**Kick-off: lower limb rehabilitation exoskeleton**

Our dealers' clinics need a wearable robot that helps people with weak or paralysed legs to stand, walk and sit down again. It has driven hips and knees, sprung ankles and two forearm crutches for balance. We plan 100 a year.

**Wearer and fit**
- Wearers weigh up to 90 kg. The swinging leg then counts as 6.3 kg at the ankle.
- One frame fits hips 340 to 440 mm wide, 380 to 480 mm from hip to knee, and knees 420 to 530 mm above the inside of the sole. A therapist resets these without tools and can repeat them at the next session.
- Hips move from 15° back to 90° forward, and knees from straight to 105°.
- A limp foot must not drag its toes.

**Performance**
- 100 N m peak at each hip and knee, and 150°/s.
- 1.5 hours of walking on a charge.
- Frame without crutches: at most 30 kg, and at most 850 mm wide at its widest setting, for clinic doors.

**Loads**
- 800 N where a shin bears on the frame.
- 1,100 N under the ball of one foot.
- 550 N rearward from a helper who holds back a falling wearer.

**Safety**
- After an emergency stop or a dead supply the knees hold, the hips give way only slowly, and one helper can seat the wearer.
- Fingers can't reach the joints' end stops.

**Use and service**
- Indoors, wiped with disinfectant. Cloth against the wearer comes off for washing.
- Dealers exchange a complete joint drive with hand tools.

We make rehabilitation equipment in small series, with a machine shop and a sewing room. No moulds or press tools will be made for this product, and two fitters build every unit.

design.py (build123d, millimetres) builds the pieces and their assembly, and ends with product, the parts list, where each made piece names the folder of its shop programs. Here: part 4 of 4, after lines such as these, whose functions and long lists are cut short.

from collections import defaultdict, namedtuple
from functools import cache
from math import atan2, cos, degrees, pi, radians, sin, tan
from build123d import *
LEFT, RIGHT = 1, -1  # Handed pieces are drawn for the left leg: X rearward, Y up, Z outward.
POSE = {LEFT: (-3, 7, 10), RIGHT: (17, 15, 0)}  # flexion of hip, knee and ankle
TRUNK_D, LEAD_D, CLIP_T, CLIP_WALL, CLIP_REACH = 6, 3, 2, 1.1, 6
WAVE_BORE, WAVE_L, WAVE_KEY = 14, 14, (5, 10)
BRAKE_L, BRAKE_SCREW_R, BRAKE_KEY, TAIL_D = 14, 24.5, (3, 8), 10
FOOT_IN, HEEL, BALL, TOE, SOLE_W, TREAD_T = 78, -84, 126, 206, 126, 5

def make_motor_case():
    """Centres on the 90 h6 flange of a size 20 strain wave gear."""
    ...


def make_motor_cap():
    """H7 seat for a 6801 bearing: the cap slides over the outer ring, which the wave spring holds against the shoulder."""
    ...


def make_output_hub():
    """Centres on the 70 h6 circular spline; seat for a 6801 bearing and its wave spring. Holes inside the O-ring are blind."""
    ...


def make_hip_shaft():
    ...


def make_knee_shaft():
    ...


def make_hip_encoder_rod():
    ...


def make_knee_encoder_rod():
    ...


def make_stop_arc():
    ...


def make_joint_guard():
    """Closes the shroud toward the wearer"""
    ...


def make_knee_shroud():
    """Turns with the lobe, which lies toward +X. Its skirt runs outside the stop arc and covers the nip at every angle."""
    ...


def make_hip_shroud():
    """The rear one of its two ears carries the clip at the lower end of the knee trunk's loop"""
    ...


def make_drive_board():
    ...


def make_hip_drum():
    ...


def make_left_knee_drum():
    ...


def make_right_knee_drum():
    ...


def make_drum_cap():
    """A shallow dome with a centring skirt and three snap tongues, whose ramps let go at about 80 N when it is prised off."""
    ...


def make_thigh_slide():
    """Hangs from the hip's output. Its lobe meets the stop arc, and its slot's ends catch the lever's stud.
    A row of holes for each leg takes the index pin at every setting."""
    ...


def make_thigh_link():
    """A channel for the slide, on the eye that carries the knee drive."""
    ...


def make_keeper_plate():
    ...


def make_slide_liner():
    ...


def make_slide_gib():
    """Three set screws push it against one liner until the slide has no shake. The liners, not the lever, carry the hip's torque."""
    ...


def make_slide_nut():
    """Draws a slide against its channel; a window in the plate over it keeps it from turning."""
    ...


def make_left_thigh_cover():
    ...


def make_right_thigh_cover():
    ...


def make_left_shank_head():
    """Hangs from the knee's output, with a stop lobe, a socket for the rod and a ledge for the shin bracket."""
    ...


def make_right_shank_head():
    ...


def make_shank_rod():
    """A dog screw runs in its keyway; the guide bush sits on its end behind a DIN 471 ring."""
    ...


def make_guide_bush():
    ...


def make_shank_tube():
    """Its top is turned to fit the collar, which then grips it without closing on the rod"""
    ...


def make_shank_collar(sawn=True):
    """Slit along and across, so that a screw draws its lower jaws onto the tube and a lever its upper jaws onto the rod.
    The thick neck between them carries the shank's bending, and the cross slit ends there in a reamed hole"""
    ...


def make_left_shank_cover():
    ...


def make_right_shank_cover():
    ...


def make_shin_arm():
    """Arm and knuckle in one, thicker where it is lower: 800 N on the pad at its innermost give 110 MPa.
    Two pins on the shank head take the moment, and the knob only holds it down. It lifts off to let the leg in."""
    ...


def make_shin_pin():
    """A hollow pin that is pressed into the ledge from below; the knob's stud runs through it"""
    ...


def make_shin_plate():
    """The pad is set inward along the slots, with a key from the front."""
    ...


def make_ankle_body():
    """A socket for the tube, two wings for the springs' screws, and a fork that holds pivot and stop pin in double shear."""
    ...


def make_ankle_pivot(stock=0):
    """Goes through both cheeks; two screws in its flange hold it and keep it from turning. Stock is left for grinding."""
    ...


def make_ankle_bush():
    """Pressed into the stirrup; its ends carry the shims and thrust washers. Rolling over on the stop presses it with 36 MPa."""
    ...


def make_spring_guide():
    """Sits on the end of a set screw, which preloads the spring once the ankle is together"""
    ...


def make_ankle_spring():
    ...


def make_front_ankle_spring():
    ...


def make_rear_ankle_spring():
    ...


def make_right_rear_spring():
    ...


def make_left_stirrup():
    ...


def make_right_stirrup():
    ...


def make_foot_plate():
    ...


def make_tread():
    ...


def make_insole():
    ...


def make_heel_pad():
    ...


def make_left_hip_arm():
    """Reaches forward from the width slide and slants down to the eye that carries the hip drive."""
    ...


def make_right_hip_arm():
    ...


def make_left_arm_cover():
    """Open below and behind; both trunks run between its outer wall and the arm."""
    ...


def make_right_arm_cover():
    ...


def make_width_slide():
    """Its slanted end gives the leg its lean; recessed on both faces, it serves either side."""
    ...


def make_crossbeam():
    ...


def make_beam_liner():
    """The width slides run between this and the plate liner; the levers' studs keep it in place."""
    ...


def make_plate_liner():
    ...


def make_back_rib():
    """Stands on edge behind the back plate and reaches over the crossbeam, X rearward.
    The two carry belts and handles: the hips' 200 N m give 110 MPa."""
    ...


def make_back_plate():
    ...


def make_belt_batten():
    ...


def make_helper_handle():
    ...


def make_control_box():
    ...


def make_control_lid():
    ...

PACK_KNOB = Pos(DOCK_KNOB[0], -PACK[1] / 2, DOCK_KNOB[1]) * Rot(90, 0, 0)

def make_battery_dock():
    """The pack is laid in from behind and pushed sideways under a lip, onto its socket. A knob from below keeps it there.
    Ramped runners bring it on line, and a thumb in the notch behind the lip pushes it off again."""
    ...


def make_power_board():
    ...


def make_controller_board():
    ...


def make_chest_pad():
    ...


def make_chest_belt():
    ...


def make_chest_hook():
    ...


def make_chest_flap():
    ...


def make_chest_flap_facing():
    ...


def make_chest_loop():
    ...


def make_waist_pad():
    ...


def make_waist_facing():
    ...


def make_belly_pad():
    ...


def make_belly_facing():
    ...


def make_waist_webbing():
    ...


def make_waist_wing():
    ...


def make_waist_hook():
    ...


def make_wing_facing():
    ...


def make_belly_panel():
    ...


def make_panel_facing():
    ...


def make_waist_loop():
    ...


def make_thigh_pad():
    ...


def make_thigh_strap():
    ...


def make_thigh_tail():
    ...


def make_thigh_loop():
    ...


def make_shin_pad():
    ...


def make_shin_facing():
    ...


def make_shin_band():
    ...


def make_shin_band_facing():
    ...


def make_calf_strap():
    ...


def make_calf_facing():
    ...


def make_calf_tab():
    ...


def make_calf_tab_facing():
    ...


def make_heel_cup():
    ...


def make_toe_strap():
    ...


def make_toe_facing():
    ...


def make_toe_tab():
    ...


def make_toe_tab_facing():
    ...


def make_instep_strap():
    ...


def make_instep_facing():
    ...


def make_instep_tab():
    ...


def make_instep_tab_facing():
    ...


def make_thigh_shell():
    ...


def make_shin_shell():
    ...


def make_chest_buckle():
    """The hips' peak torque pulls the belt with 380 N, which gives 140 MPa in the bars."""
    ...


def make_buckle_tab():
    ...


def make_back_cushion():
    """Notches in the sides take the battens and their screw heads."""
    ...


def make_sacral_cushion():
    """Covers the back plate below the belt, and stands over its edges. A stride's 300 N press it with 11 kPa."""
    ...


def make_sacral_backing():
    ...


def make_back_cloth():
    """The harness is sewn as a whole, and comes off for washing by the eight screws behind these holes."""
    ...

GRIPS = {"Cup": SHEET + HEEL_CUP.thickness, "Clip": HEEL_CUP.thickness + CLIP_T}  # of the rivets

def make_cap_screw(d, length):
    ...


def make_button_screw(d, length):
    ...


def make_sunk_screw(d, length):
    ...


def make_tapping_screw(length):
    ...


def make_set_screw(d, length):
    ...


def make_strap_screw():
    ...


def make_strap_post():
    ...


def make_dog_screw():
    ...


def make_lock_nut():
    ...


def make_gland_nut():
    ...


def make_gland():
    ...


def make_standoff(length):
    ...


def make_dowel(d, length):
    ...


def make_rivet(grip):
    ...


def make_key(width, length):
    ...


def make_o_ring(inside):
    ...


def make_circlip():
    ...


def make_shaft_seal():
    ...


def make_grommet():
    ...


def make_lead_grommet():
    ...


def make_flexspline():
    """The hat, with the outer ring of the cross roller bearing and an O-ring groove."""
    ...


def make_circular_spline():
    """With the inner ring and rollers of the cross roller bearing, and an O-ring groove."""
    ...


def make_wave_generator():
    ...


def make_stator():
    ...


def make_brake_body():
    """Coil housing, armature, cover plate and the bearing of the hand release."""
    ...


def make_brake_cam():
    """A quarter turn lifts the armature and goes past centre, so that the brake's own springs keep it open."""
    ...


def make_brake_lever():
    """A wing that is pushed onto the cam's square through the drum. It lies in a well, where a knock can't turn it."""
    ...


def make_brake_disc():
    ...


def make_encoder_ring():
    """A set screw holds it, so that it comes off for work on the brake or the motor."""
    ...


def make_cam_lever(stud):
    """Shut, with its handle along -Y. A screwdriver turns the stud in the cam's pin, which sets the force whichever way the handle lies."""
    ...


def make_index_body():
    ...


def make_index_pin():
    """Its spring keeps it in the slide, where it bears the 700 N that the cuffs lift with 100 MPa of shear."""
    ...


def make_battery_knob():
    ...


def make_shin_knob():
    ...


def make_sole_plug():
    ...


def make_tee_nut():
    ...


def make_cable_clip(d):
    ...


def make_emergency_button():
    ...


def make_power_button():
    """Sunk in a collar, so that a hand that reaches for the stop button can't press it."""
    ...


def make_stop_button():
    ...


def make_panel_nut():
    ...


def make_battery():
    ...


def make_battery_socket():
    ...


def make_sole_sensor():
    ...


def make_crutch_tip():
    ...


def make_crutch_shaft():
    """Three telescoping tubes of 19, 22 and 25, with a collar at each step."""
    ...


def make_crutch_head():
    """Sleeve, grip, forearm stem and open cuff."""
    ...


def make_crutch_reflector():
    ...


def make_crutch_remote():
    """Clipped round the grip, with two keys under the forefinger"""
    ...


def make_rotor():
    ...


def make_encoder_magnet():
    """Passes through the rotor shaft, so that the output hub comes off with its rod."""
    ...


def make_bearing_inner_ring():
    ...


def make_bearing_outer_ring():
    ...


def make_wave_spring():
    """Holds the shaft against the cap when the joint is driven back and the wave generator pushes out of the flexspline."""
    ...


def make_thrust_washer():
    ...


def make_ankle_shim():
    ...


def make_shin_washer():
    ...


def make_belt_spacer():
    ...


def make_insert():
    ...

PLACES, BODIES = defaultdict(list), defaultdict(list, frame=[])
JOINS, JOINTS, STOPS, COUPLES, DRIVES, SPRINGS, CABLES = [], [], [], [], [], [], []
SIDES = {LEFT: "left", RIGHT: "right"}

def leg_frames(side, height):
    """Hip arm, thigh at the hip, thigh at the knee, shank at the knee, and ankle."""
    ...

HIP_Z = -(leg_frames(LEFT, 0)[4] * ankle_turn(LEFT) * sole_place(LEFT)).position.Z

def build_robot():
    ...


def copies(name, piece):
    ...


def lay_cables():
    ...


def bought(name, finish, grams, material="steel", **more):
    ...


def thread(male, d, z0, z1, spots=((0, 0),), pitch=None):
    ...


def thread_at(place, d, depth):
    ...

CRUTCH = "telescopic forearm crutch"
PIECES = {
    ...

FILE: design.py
    "Bearing outer ring": {"bought": "BEARING 6801"},
    "Wave spring": bought("nested wave spring 20.6 x 16.6, three turns, 2.4 free, 120 N at 1.3", "steel", 0.8, "spring steel"),
    "Shaft seal": bought("shaft seal G 18 x 26 x 4, NBR", "black rubber", 2, "rubber NBR"),
    "Case O ring": {"bought": "ORING 76x1.5"},
    "Hub O ring": {"bought": "ORING 54x1.5"},
    "Circlip": bought("circlip DIN 471 14 x 1", "blackened steel", 0.6, "spring steel", flexible=True),
    "Key 5x10": bought("parallel key DIN 6885 A 5 x 5 x 10", "steel", 1.8),
    "Key 3x8": bought("parallel key DIN 6885 A 3 x 3 x 8", "steel", 0.5),
    "Hip standoff": bought("hexagon spacer M3 x 10, male and female", "brass", 2, "brass", threads=thread(True, 3, 0, -6) + thread(False, 3, 10, 4)),
    "Knee standoff": bought("hexagon spacer M3 x 25, male and female", "brass", 5, "brass", threads=thread(True, 3, 0, -6) + thread(False, 3, 25, 19)),
    "Grommet": bought("slit rubber grommet 3 x 7 x 2.5", "black rubber", 0.3, "rubber"),
    "Lead grommet": bought("push-in sleeve grommet 5.4 x 7 x 7", "black rubber", 0.2, "silicone"),
    "Shin washer": bought("large washer ISO 7093 6.4 x 18 x 1.6", "stainless steel", 2.8),
    "Shin screw": {"bought": "ISO7380 M6x16", "finish": "stainless steel"},
    "Strap post": bought("sleeve nut M4 x 6.5 with flat head 12", "blackened steel", 1.2, threads=thread(False, 4, -6.5, 1)),
    "Strap screw": bought("low flat head screw M4 x 7, head 12", "blackened steel", 1.5, threads=thread(True, 4, 0, -7)),
    "Belt spacer": bought("spacer sleeve 4.3 x 8 x 6.5", "aluminium", 0.6, "aluminium"),
    "Tee nut": bought("pronged tee nut M4 x 6", "zinc steel", 1.8, threads=thread(False, 4, -6, 1)),
    "Trunk clip": bought("nylon cable clamp 6", "black plastic", 0.6, "PA6"),
    "Sole plug": bought("keyed two-pole inline connector 6 mm, 1 A", "black plastic", 3, "PA6"),
    "Thrust washer": bought("thrust washer 18 x 32 x 1.5, PTFE-lined bronze", "bronze", 6, "bronze"),
    "Ankle shim": bought("stainless shim ring 18 x 32 x 0.3, picked at assembly from 0.05 to 0.6 in steps of 0.05", "stainless steel", 1.3,
                         "stainless steel 304"),
    "Thigh lever": bought("adjustable cam lever M6 x 25", "black paint", 33, threads=thread(True, 6, 0, -25)),
    "Width lever": bought("adjustable cam lever M6 x 30", "black paint", 34, threads=thread(True, 6, 0, -30)),
    "Shank lever": bought("adjustable cam lever M6 x 40", "black paint", 37, threads=thread(True, 6, 0, -40)),
    "Battery knob": bought("star knob 25 with stud M6 x 20", "black plastic", 13, threads=thread(True, 6, 0, -20)),
    "Shin knob": bought("star knob 25 with captive stud M6 x 30", "black plastic", 14, threads=thread(True, 6, -19, -30)),
    "Dog screw": bought("dog point set screw DIN 915 M6 x 10, with locking patch", "steel", 1.5, threads=thread(True, 6, 10, 3)),
    "Emergency button": bought("emergency stop button 16 mm, 40 mm head, normally closed, 30 V 3 A", "red plastic", 28, "PA6",
                               threads=thread(True, 16, 0, -10, pitch=1)),
    "Power button": bought("latching push button switch 16 mm with guard collar, 36 V 2 A", "steel", 18,
                           threads=thread(True, 16, 0, -10, pitch=1)),
    "Stop button": bought("momentary push button switch 16 mm, 24 mm head, 36 V 2 A", "yellow plastic", 14, "PA6",
                          threads=thread(True, 16, 0, -10, pitch=1)),
    "Panel nut": bought("panel nut M16 x 1", "steel", 3, threads=thread(False, 16, 0, 3, pitch=1)),
    "Battery": bought("lithium-ion battery pack 7S2P 25.2 V 8.4 Ah, 60 A peak, with protection board, thermistor and charge socket",
                      "dark grey plastic", 1250, "ABS", threads=[thread_at(PACK_KNOB, 6, 12)]),
    "Battery socket": bought("two-pole blade connector for a panel, 60 A", "yellow plastic", 8, "PA6"),
    "Sole sensor": bought("heel pressure sensor film, 3.3 V", "black plastic", 4, "PET"),
    "Crutch tip": bought(CRUTCH, "dark grey rubber", 45, "rubber"),
    "Crutch shaft": bought(CRUTCH, "#26262c paint", 290, "aluminium"),
    "Crutch head": bought(CRUTCH, "#34343c plastic", 275, "PP"),
    "Crutch reflector": bought(CRUTCH, "#f0182c plastic", 3, "acrylic"),
    "Crutch remote": bought("clip-on Bluetooth remote for a handle, two keys and a lamp", "#34343c plastic", 12, "TPU"),
    "Gland": {"bought": "GLAND M12"},
    "Gland nut": {"bought": "ISO4035 M12x1.5"},
    "Insert": {"bought": "INSERT M4x6"},
    "Lock nut": {"bought": "ISO7040 M6"},
    "Tapping screw": {"bought": "TAPPING 2.9x9.5"},
    **{f"{use} rivet": {"bought": f"RIVET 4x{grip:g}"} for use, grip in GRIPS.items()},
    **{f"Dowel {size}": {"bought": f"ISO2338 {size}"} for size in ("5x16", "5x28", "6x20", "8x20", "10x28")},
    **{f"Set screw {size}": {"bought": f"ISO4026 {size}"} for size in ("M3x4", "M5x8", "M6x25")},
    # Cap screws are of grade 12.9 and the others 10.9. All that go into metal are set with thread locker.
    **{f"Cap screw {size}": {"bought": f"ISO4762 {size}"} for size in ("M3x12", "M3x16", "M3x20", "M3x30", "M4x30", "M6x40", "M8x25")},
    **{f"Button screw {size}": {"bought": f"ISO7380 {size}"} for size in ("M3x6", "M4x6", "M4x8", "M4x10", "M4x12", "M6x16")},
    **{f"Sunk screw {size}": {"bought": f"ISO10642 {size}"}
       for size in ("M3x8", "M4x8", "M4x12", "M4x16", "M5x12", "M5x16", "M5x20", "M5x40")},
}


def posture(left, right, seconds):
    move = {}
    for side, (hip, knee, ankle) in ((LEFT, left), (RIGHT, right)):
        name = SIDES[side]
        move |= {name + " hip": hip - POSE[side][0], name + " knee": knee - POSE[side][1], name + " ankle": ankle - POSE[side][2]}
    return {"move": move, "seconds": seconds}


STRIKE, STANCE, PUSH, LIFT, SWING = (26, 4, 0), (5, 18, 13), (-15, 12, 14), (12, 60, 12), (32, 55, 6)
LOAD, UPRIGHT = (17, 16, 0), (8, 17, 9)

if __name__ == "__main__":
    order = build_robot()
    lay_cables()
    assembly = Compound(children=[
        *copies("Motor case", make_motor_case()),  # Motor case
        *copies("Motor cap", make_motor_cap()),  # Motor cap
        *copies("Crossbeam", make_crossbeam()),  # Crossbeam
        *copies("Shin pin", make_shin_pin()),  # Shin pin
        *copies("Back rib", make_back_rib()),  # Back rib
        *copies("Spring guide", make_spring_guide()),  # Spring guide
        *copies("Knee shroud", make_knee_shroud()),  # Knee shroud
        *copies("Hip shroud", make_hip_shroud()),  # Hip shroud
        *copies("Shin plate", make_shin_plate()),  # Shin plate
        *copies("Back plate", make_back_plate()),  # Back plate
        *copies("Joint guard", make_joint_guard()),  # Joint guard
        *copies("Output hub", make_output_hub()),  # Output hub
        *copies("Thigh slide", make_thigh_slide()),  # Thigh slide
        *copies("Thigh link", make_thigh_link()),  # Thigh link
        *copies("Left shank head", make_left_shank_head()),  # Left shank head
        *copies("Right shank head", make_right_shank_head()),  # Right shank head
        *copies("Shank rod", make_shank_rod()),  # Shank rod
        *copies("Left hip arm", make_left_hip_arm()),  # Left hip arm
        *copies("Right hip arm", make_right_hip_arm()),  # Right hip arm
        *copies("Shank tube", make_shank_tube()),  # Shank tube
        *copies("Shank collar", make_shank_collar()),  # Shank collar
        *copies("Stop arc", make_stop_arc()),  # Stop arc
        *copies("Width slide", make_width_slide()),  # Width slide
        *copies("Ankle body", make_ankle_body()),  # Ankle body
        *copies("Keeper plate", make_keeper_plate()),  # Keeper plate
        *copies("Thigh shell", make_thigh_shell()),  # Thigh shell
        *copies("Helper handle", make_helper_handle()),  # Helper handle
        *copies("Foot plate", make_foot_plate()),  # Foot plate
        *copies("Hip shaft", make_hip_shaft()),  # Hip shaft
        *copies("Knee shaft", make_knee_shaft()),  # Knee shaft
        *copies("Ankle pivot", make_ankle_pivot()),  # Ankle pivot
        *copies("Belt batten", make_belt_batten()),  # Belt batten
        *copies("Chest buckle", make_chest_buckle()),  # Chest buckle
        *copies("Left stirrup", make_left_stirrup()),  # Left stirrup
        *copies("Right stirrup", make_right_stirrup()),  # Right stirrup
        *copies("Shin arm", make_shin_arm()),  # Shin arm
        *copies("Slide nut", make_slide_nut()),  # Slide nut
        *copies("Ankle spring", make_ankle_spring()),  # Ankle spring
        *copies("Front ankle spring", make_front_ankle_spring()),  # Front ankle spring
        *copies("Rear ankle spring", make_rear_ankle_spring()),  # Rear ankle spring
        *copies("Right rear spring", make_right_rear_spring()),  # Right rear spring
        *copies("Hip encoder rod", make_hip_encoder_rod()),  # Hip encoder rod
        *copies("Knee encoder rod", make_knee_encoder_rod()),  # Knee encoder rod
        *copies("Slide liner", make_slide_liner()),  # Slide liner
        *copies("Slide gib", make_slide_gib()),  # Slide gib
        *copies("Guide bush", make_guide_bush()),  # Guide bush
        *copies("Beam liner", make_beam_liner()),  # Beam liner
        *copies("Plate liner", make_plate_liner()),  # Plate liner
        *copies("Hip drum", make_hip_drum()),  # Hip drum
        *copies("Left knee drum", make_left_knee_drum()),  # Left knee drum
        *copies("Right knee drum", make_right_knee_drum()),  # Right knee drum
        *copies("Left thigh cover", make_left_thigh_cover()),  # Left thigh cover
        *copies("Right thigh cover", make_right_thigh_cover()),  # Right thigh cover
        *copies("Left shank cover", make_left_shank_cover()),  # Left shank cover
        *copies("Right shank cover", make_right_shank_cover()),  # Right shank cover
        *copies("Drum cap", make_drum_cap()),  # Drum cap
        *copies("Left arm cover", make_left_arm_cover()),  # Left arm cover
        *copies("Right arm cover", make_right_arm_cover()),  # Right arm cover
        *copies("Control box", make_control_box()),  # Control box
        *copies("Control lid", make_control_lid()),  # Control lid
        *copies("Battery dock", make_battery_dock()),  # Battery dock
        *copies("Shin shell", make_shin_shell()),  # Shin shell
        *copies("Heel cup", make_heel_cup()),  # Heel cup
        *copies("Tread", make_tread()),  # Tread
        *copies("Insole", make_insole()),  # Insole
        *copies("Heel pad", make_heel_pad()),  # Heel pad
        *copies("Back cushion", make_back_cushion()),  # Back cushion
        *copies("Buckle tab", make_buckle_tab()),  # Buckle tab
        *copies("Chest pad", make_chest_pad()),  # Chest pad
        *copies("Chest flap", make_chest_flap()),  # Chest flap
        *copies("Waist pad", make_waist_pad()),  # Waist pad
        *copies("Belly pad", make_belly_pad()),  # Belly pad
        *copies("Waist wing", make_waist_wing()),  # Waist wing
        *copies("Belly panel", make_belly_panel()),  # Belly panel
        *copies("Thigh pad", make_thigh_pad()),  # Thigh pad
        *copies("Shin pad", make_shin_pad()),  # Shin pad
        *copies("Shin band", make_shin_band()),  # Shin band
        *copies("Calf strap", make_calf_strap()),  # Calf strap
        *copies("Toe strap", make_toe_strap()),  # Toe strap
        *copies("Toe tab", make_toe_tab()),  # Toe tab
        *copies("Instep strap", make_instep_strap()),  # Instep strap
        *copies("Instep tab", make_instep_tab()),  # Instep tab
        *copies("Back cloth", make_back_cloth()),  # Back cloth
        *copies("Chest belt", make_chest_belt()),  # Chest belt
        *copies("Chest flap facing", make_chest_flap_facing()),  # Chest flap facing
        *copies("Waist facing", make_waist_facing()),  # Waist facing
        *copies("Belly facing", make_belly_facing()),  # Belly facing
        *copies("Wing facing", make_wing_facing()),  # Wing facing
        *copies("Panel facing", make_panel_facing()),  # Panel facing
        *copies("Shin facing", make_shin_facing()),  # Shin facing
        *copies("Calf facing", make_calf_facing()),  # Calf facing
        *copies("Toe facing", make_toe_facing()),  # Toe facing
        *copies("Toe tab facing", make_toe_tab_facing()),  # Toe tab facing
        *copies("Instep facing", make_instep_facing()),  # Instep facing
        *copies("Instep tab facing", make_instep_tab_facing()),  # Instep tab facing
        *copies("Waist webbing", make_waist_webbing()),  # Waist webbing
        *copies("Thigh strap", make_thigh_strap()),  # Thigh strap
        *copies("Shin band facing", make_shin_band_facing()),  # Shin band facing
        *copies("Waist loop", make_waist_loop()),  # Waist loop
        *copies("Thigh loop", make_thigh_loop()),  # Thigh loop
        *copies("Thigh tail", make_thigh_tail()),  # Thigh tail
        *copies("Chest hook", make_chest_hook()),  # Chest hook
        *copies("Waist hook", make_waist_hook()),  # Waist hook
        *copies("Chest loop", make_chest_loop()),  # Chest loop
        *copies("Sacral cushion", make_sacral_cushion()),  # Sacral cushion
        *copies("Sacral backing", make_sacral_backing()),  # Sacral backing
        *copies("Calf tab", make_calf_tab()),  # Calf tab
        *copies("Calf tab facing", make_calf_tab_facing()),  # Calf tab facing
        *copies("Drive board", make_drive_board()),  # Drive board
        *copies("Power board", make_power_board()),  # Power board
        *copies("Controller board", make_controller_board()),  # Controller board
        *copies("Flexspline", make_flexspline()),  # Flexspline
        *copies("Circular spline", make_circular_spline()),  # Circular spline
        *copies("Wave generator", make_wave_generator()),  # Wave generator
        *copies("Stator", make_stator()),  # Stator
        *copies("Rotor", make_rotor()),  # Rotor
        *copies("Brake body", make_brake_body()),  # Brake body
        *copies("Brake disc", make_brake_disc()),  # Brake disc
        *copies("Index body", make_index_body()),  # Index body
        *copies("Index pin", make_index_pin()),  # Index pin
        *copies("Brake cam", make_brake_cam()),  # Brake cam
        *copies("Brake lever", make_brake_lever()),  # Brake lever
        *copies("Encoder ring", make_encoder_ring()),  # Encoder ring
        *copies("Encoder magnet", make_encoder_magnet()),  # Encoder magnet
        *copies("Bearing inner ring", make_bearing_inner_ring()),  # Bearing inner ring
        *copies("Bearing outer ring", make_bearing_outer_ring()),  # Bearing outer ring
        *copies("Wave spring", make_wave_spring()),  # Wave spring
        *copies("Shaft seal", make_shaft_seal()),  # Shaft seal
        *copies("Case O ring", make_o_ring(76)),  # Case O ring
        *copies("Hub O ring", make_o_ring(54)),  # Hub O ring
        *copies("Circlip", make_circlip()),  # Circlip
        *copies("Key 5x10", make_key(*WAVE_KEY)),  # Key 5x10
        *copies("Key 3x8", make_key(*BRAKE_KEY)),  # Key 3x8
        *copies("Hip standoff", make_standoff(10)),  # Hip standoff
        *copies("Knee standoff", make_standoff(25)),  # Knee standoff
        *copies("Grommet", make_grommet()),  # Grommet
        *copies("Lead grommet", make_lead_grommet()),  # Lead grommet
        *copies("Ankle bush", make_ankle_bush()),  # Ankle bush
        *copies("Shin washer", make_shin_washer()),  # Shin washer
        *copies("Shin screw", make_button_screw(6, 16)),  # Shin screw
        *copies("Strap post", make_strap_post()),  # Strap post
        *copies("Strap screw", make_strap_screw()),  # Strap screw
        *copies("Belt spacer", make_belt_spacer()),  # Belt spacer
        *copies("Tee nut", make_tee_nut()),  # Tee nut
        *copies("Trunk clip", make_cable_clip(TRUNK_D)),  # Trunk clip
        *copies("Sole plug", make_sole_plug()),  # Sole plug
        *copies("Thrust washer", make_thrust_washer()),  # Thrust washer
        *copies("Ankle shim", make_ankle_shim()),  # Ankle shim
        *copies("Thigh lever", make_cam_lever(25)),  # Thigh lever
        *copies("Width lever", make_cam_lever(30)),  # Width lever
        *copies("Shank lever", make_cam_lever(40)),  # Shank lever
        *copies("Battery knob", make_battery_knob()),  # Battery knob
        *copies("Shin knob", make_shin_knob()),  # Shin knob
        *copies("Dog screw", make_dog_screw()),  # Dog screw
        *copies("Emergency button", make_emergency_button()),  # Emergency button
        *copies("Power button", make_power_button()),  # Power button
        *copies("Stop button", make_stop_button()),  # Stop button
        *copies("Panel nut", make_panel_nut()),  # Panel nut
        *copies("Battery", make_battery()),  # Battery
        *copies("Battery socket", make_battery_socket()),  # Battery socket
        *copies("Sole sensor", make_sole_sensor()),  # Sole sensor
        *copies("Crutch tip", make_crutch_tip()),  # Crutch tip
        *copies("Crutch shaft", make_crutch_shaft()),  # Crutch shaft
        *copies("Crutch head", make_crutch_head()),  # Crutch head
        *copies("Crutch reflector", make_crutch_reflector()),  # Crutch reflector
        *copies("Crutch remote", make_crutch_remote()),  # Crutch remote
        *copies("Gland", make_gland()),  # Gland
        *copies("Gland nut", make_gland_nut()),  # Gland nut
        *copies("Insert", make_insert()),  # Insert
        *copies("Lock nut", make_lock_nut()),  # Lock nut
        *copies("Tapping screw", make_tapping_screw(9.5)),  # Tapping screw
        *copies("Cup rivet", make_rivet(GRIPS["Cup"])),  # Cup rivet
        *copies("Clip rivet", make_rivet(GRIPS["Clip"])),  # Clip rivet
        *copies("Dowel 5x16", make_dowel(5, 16)),  # Dowel 5x16
        *copies("Dowel 5x28", make_dowel(5, 28)),  # Dowel 5x28
        *copies("Dowel 6x20", make_dowel(6, 20)),  # Dowel 6x20
        *copies("Dowel 8x20", make_dowel(8, 20)),  # Dowel 8x20
        *copies("Dowel 10x28", make_dowel(10, 28)),  # Dowel 10x28
        *copies("Set screw M3x4", make_set_screw(3, 4)),  # Set screw M3x4
        *copies("Set screw M5x8", make_set_screw(5, 8)),  # Set screw M5x8
        *copies("Set screw M6x25", make_set_screw(6, 25)),  # Set screw M6x25
        *copies("Cap screw M3x12", make_cap_screw(3, 12)),  # Cap screw M3x12
        *copies("Cap screw M3x16", make_cap_screw(3, 16)),  # Cap screw M3x16
        *copies("Cap screw M3x20", make_cap_screw(3, 20)),  # Cap screw M3x20
        *copies("Cap screw M3x30", make_cap_screw(3, 30)),  # Cap screw M3x30
        *copies("Cap screw M4x30", make_cap_screw(4, 30)),  # Cap screw M4x30
        *copies("Cap screw M6x40", make_cap_screw(6, 40)),  # Cap screw M6x40
        *copies("Cap screw M8x25", make_cap_screw(8, 25)),  # Cap screw M8x25
        *copies("Button screw M3x6", make_button_screw(3, 6)),  # Button screw M3x6
        *copies("Button screw M4x6", make_button_screw(4, 6)),  # Button screw M4x6
        *copies("Button screw M4x8", make_button_screw(4, 8)),  # Button screw M4x8
        *copies("Button screw M4x10", make_button_screw(4, 10)),  # Button screw M4x10
        *copies("Button screw M4x12", make_button_screw(4, 12)),  # Button screw M4x12
        *copies("Button screw M6x16", make_button_screw(6, 16)),  # Button screw M6x16
        *copies("Sunk screw M3x8", make_sunk_screw(3, 8)),  # Sunk screw M3x8
        *copies("Sunk screw M4x8", make_sunk_screw(4, 8)),  # Sunk screw M4x8
        *copies("Sunk screw M4x12", make_sunk_screw(4, 12)),  # Sunk screw M4x12
        *copies("Sunk screw M4x16", make_sunk_screw(4, 16)),  # Sunk screw M4x16
        *copies("Sunk screw M5x12", make_sunk_screw(5, 12)),  # Sunk screw M5x12
        *copies("Sunk screw M5x16", make_sunk_screw(5, 16)),  # Sunk screw M5x16
        *copies("Sunk screw M5x20", make_sunk_screw(5, 20)),  # Sunk screw M5x20
        *copies("Sunk screw M5x40", make_sunk_screw(5, 40)),  # Sunk screw M5x40
    ])
    product = {
        "name": "Lower limb rehabilitation exoskeleton",
        "yearly": 100,
        "pieces": PIECES,
        "bodies": BODIES,
        "joins": JOINS,
        "joints": JOINTS,
        "stops": STOPS,
        "couples": COUPLES,
        # A stride asks about 40 N m of a hip. A leg held out level asks 80, which it gives for seconds only.
        # Standing up on crutches asks 0.6 N m a kg of each knee, 69 for wearer and frame.
        # In a stop, or without any supply, the knees lock and the shorted windings let the hips only creep, 10 degrees a second.
        # To seat the wearer, the helper turns the release of one knee, then of the other, and takes both handles: the releases
        # stay open, and the shorted windings let the knees fold in about 5 s. Each start tries both brakes against their motors.
        "drives": DRIVES,
        # The swinging leg of a 90 kg wearer, as one mass at the ankle with the same moment about the hip
        "tools": [{"on": f"Ankle body-{k}", "at": leg_frames(side, HIP_Z)[4].position, "payload_kg": 6.3} for k, side in enumerate(SIDES, 1)],
        "springs": SPRINGS,
        # Rails
        #   Pack, 25.2 V (21 to 29.4), 60 A peak: two silicone leads of 4 mm2 to the power board, 40 A fuse.
        #   Logic, 25.2 V, 1 A, 2 A fuse: through the power button to the controller and, by a core of each trunk, to the drive boards.
        #     The controller makes 3.3 V from it, and each drive board 12 V for its gate drivers, 5 V and 3.3 V.
        #   Stop line, 25.2 V, 0.6 A: from the logic rail through the emergency button and the controller's enable switch.
        #     It alone feeds the main relay's coil and, by a core of each trunk, the brake coils. On each drive board it gates
        #     the bridge's three inputs and the brake's switch. When it drops, the bridges short their motors and the brakes close,
        #     whatever the bus or a processor does; the relay then opens without load. All five processors read it, each through
        #     a divider of its own. Three more switches on each drive board keep the motor shorted when the logic rail is dead too.
        #   Drive bus, 25.2 V, 5 A walking, 35 A standing up, held to 45 A by the drives: main relay, 80 A at 30 V DC.
        #     A wirewound resistor, behind a 1 A fuse, charges the bus for 0.25 s while the relay pulls in.
        #     The controller finds a welded or open contact by the bus's voltage.
        #     Above 31.5 V a chopper burns up to 210 W of braking power, for the seconds that sitting down takes;
        #     a thermal cut-off lies against its resistor.
        # Loads
        #   Four motors, 11 A rated, 22 A peak: bridge on their drive board, phase leads through the motor cap to an MR30 plug.
        #     Each board has a trunk of its own (2 x 1.5 mm2, logic, stop line and a CAN pair) from a 20 A fuse on the power board.
        #   Hall sensors, which commutate from standstill, and thermistor: six-core lead to that board.
        #   Rotor and output encoders: on the underside of that board.
        #   Two knee brakes, 24 V, 0.25 A: switch on the knee's drive board, twin lead.
        #   Two sole sensors: analogue input of the knee's drive board, lead through the shank cover, plug at the heel.
        #     The hips have the same board, with its brake and sole sockets empty.
        #   Inertial sensor and radio: on the controller board. Stop button: input of that board. There is no fan.
        #   The wearer starts and halts each move by the remote on the right crutch; if its radio falls silent, the legs halt.
        "cables": CABLES,
        "order": order,
        # A stride
        "show": [posture(PUSH, STRIKE, 0.5), posture(LIFT, LOAD, 0.5), posture(SWING, STANCE, 0.5),
                 posture(STRIKE, PUSH, 0.6), posture(LOAD, LIFT, 0.5), posture(STANCE, SWING, 0.5),
                 posture(PUSH, STRIKE, 0.6), posture(LIFT, LOAD, 0.5), posture((72, 92, 10), UPRIGHT, 0.9),
                 posture(UPRIGHT, UPRIGHT, 0.9), posture(UPRIGHT, (44, 82, 10), 0.8), posture(UPRIGHT, UPRIGHT, 0.8)],
        "balances": True,  # its wearer balances it with the crutches; empty, it is kept seated and doesn't stand
        # A wearer of 90 kg stands on the foot plates, and they on the floor. The thighs' index pins and the shanks' clamps bear
        # only the frame and what the cuffs lift, 700 N at most.
        "carries": [{"on": ["Foot plate-1", "Foot plate-2"], "newtons": 900}],
        # The wearer holds the crutches and moves them out of the legs' way; they are no part of the frame
        "beside": [copy for copy in BODIES["frame"] if copy.startswith("Crutch")],
        "spec": {"grams": 24200, "volts": 25.2, "watts": 120, "run_hours": 1.5,
                 # The knee's peak torque on a shin pad, wearer and frame rolling over the ball of one foot,
                 # and a helper who holds back a falling wearer
                 "loads": [{"on": "Shin plate-1", "newtons": 800, "way": [0, -1, 0]},
                           {"on": "Foot plate-1", "newtons": 1100, "way": [0, 0, 1], "at": (PLACES["Foot plate"][0] * Pos(BALL, 0)).position},
                           {"on": "Helper handle-1", "newtons": 550, "way": [0, 1, 0]},
                           *[{"joint": "left " + joint, "newton_metres": 100} for joint in ("hip", "knee")]]},
    }
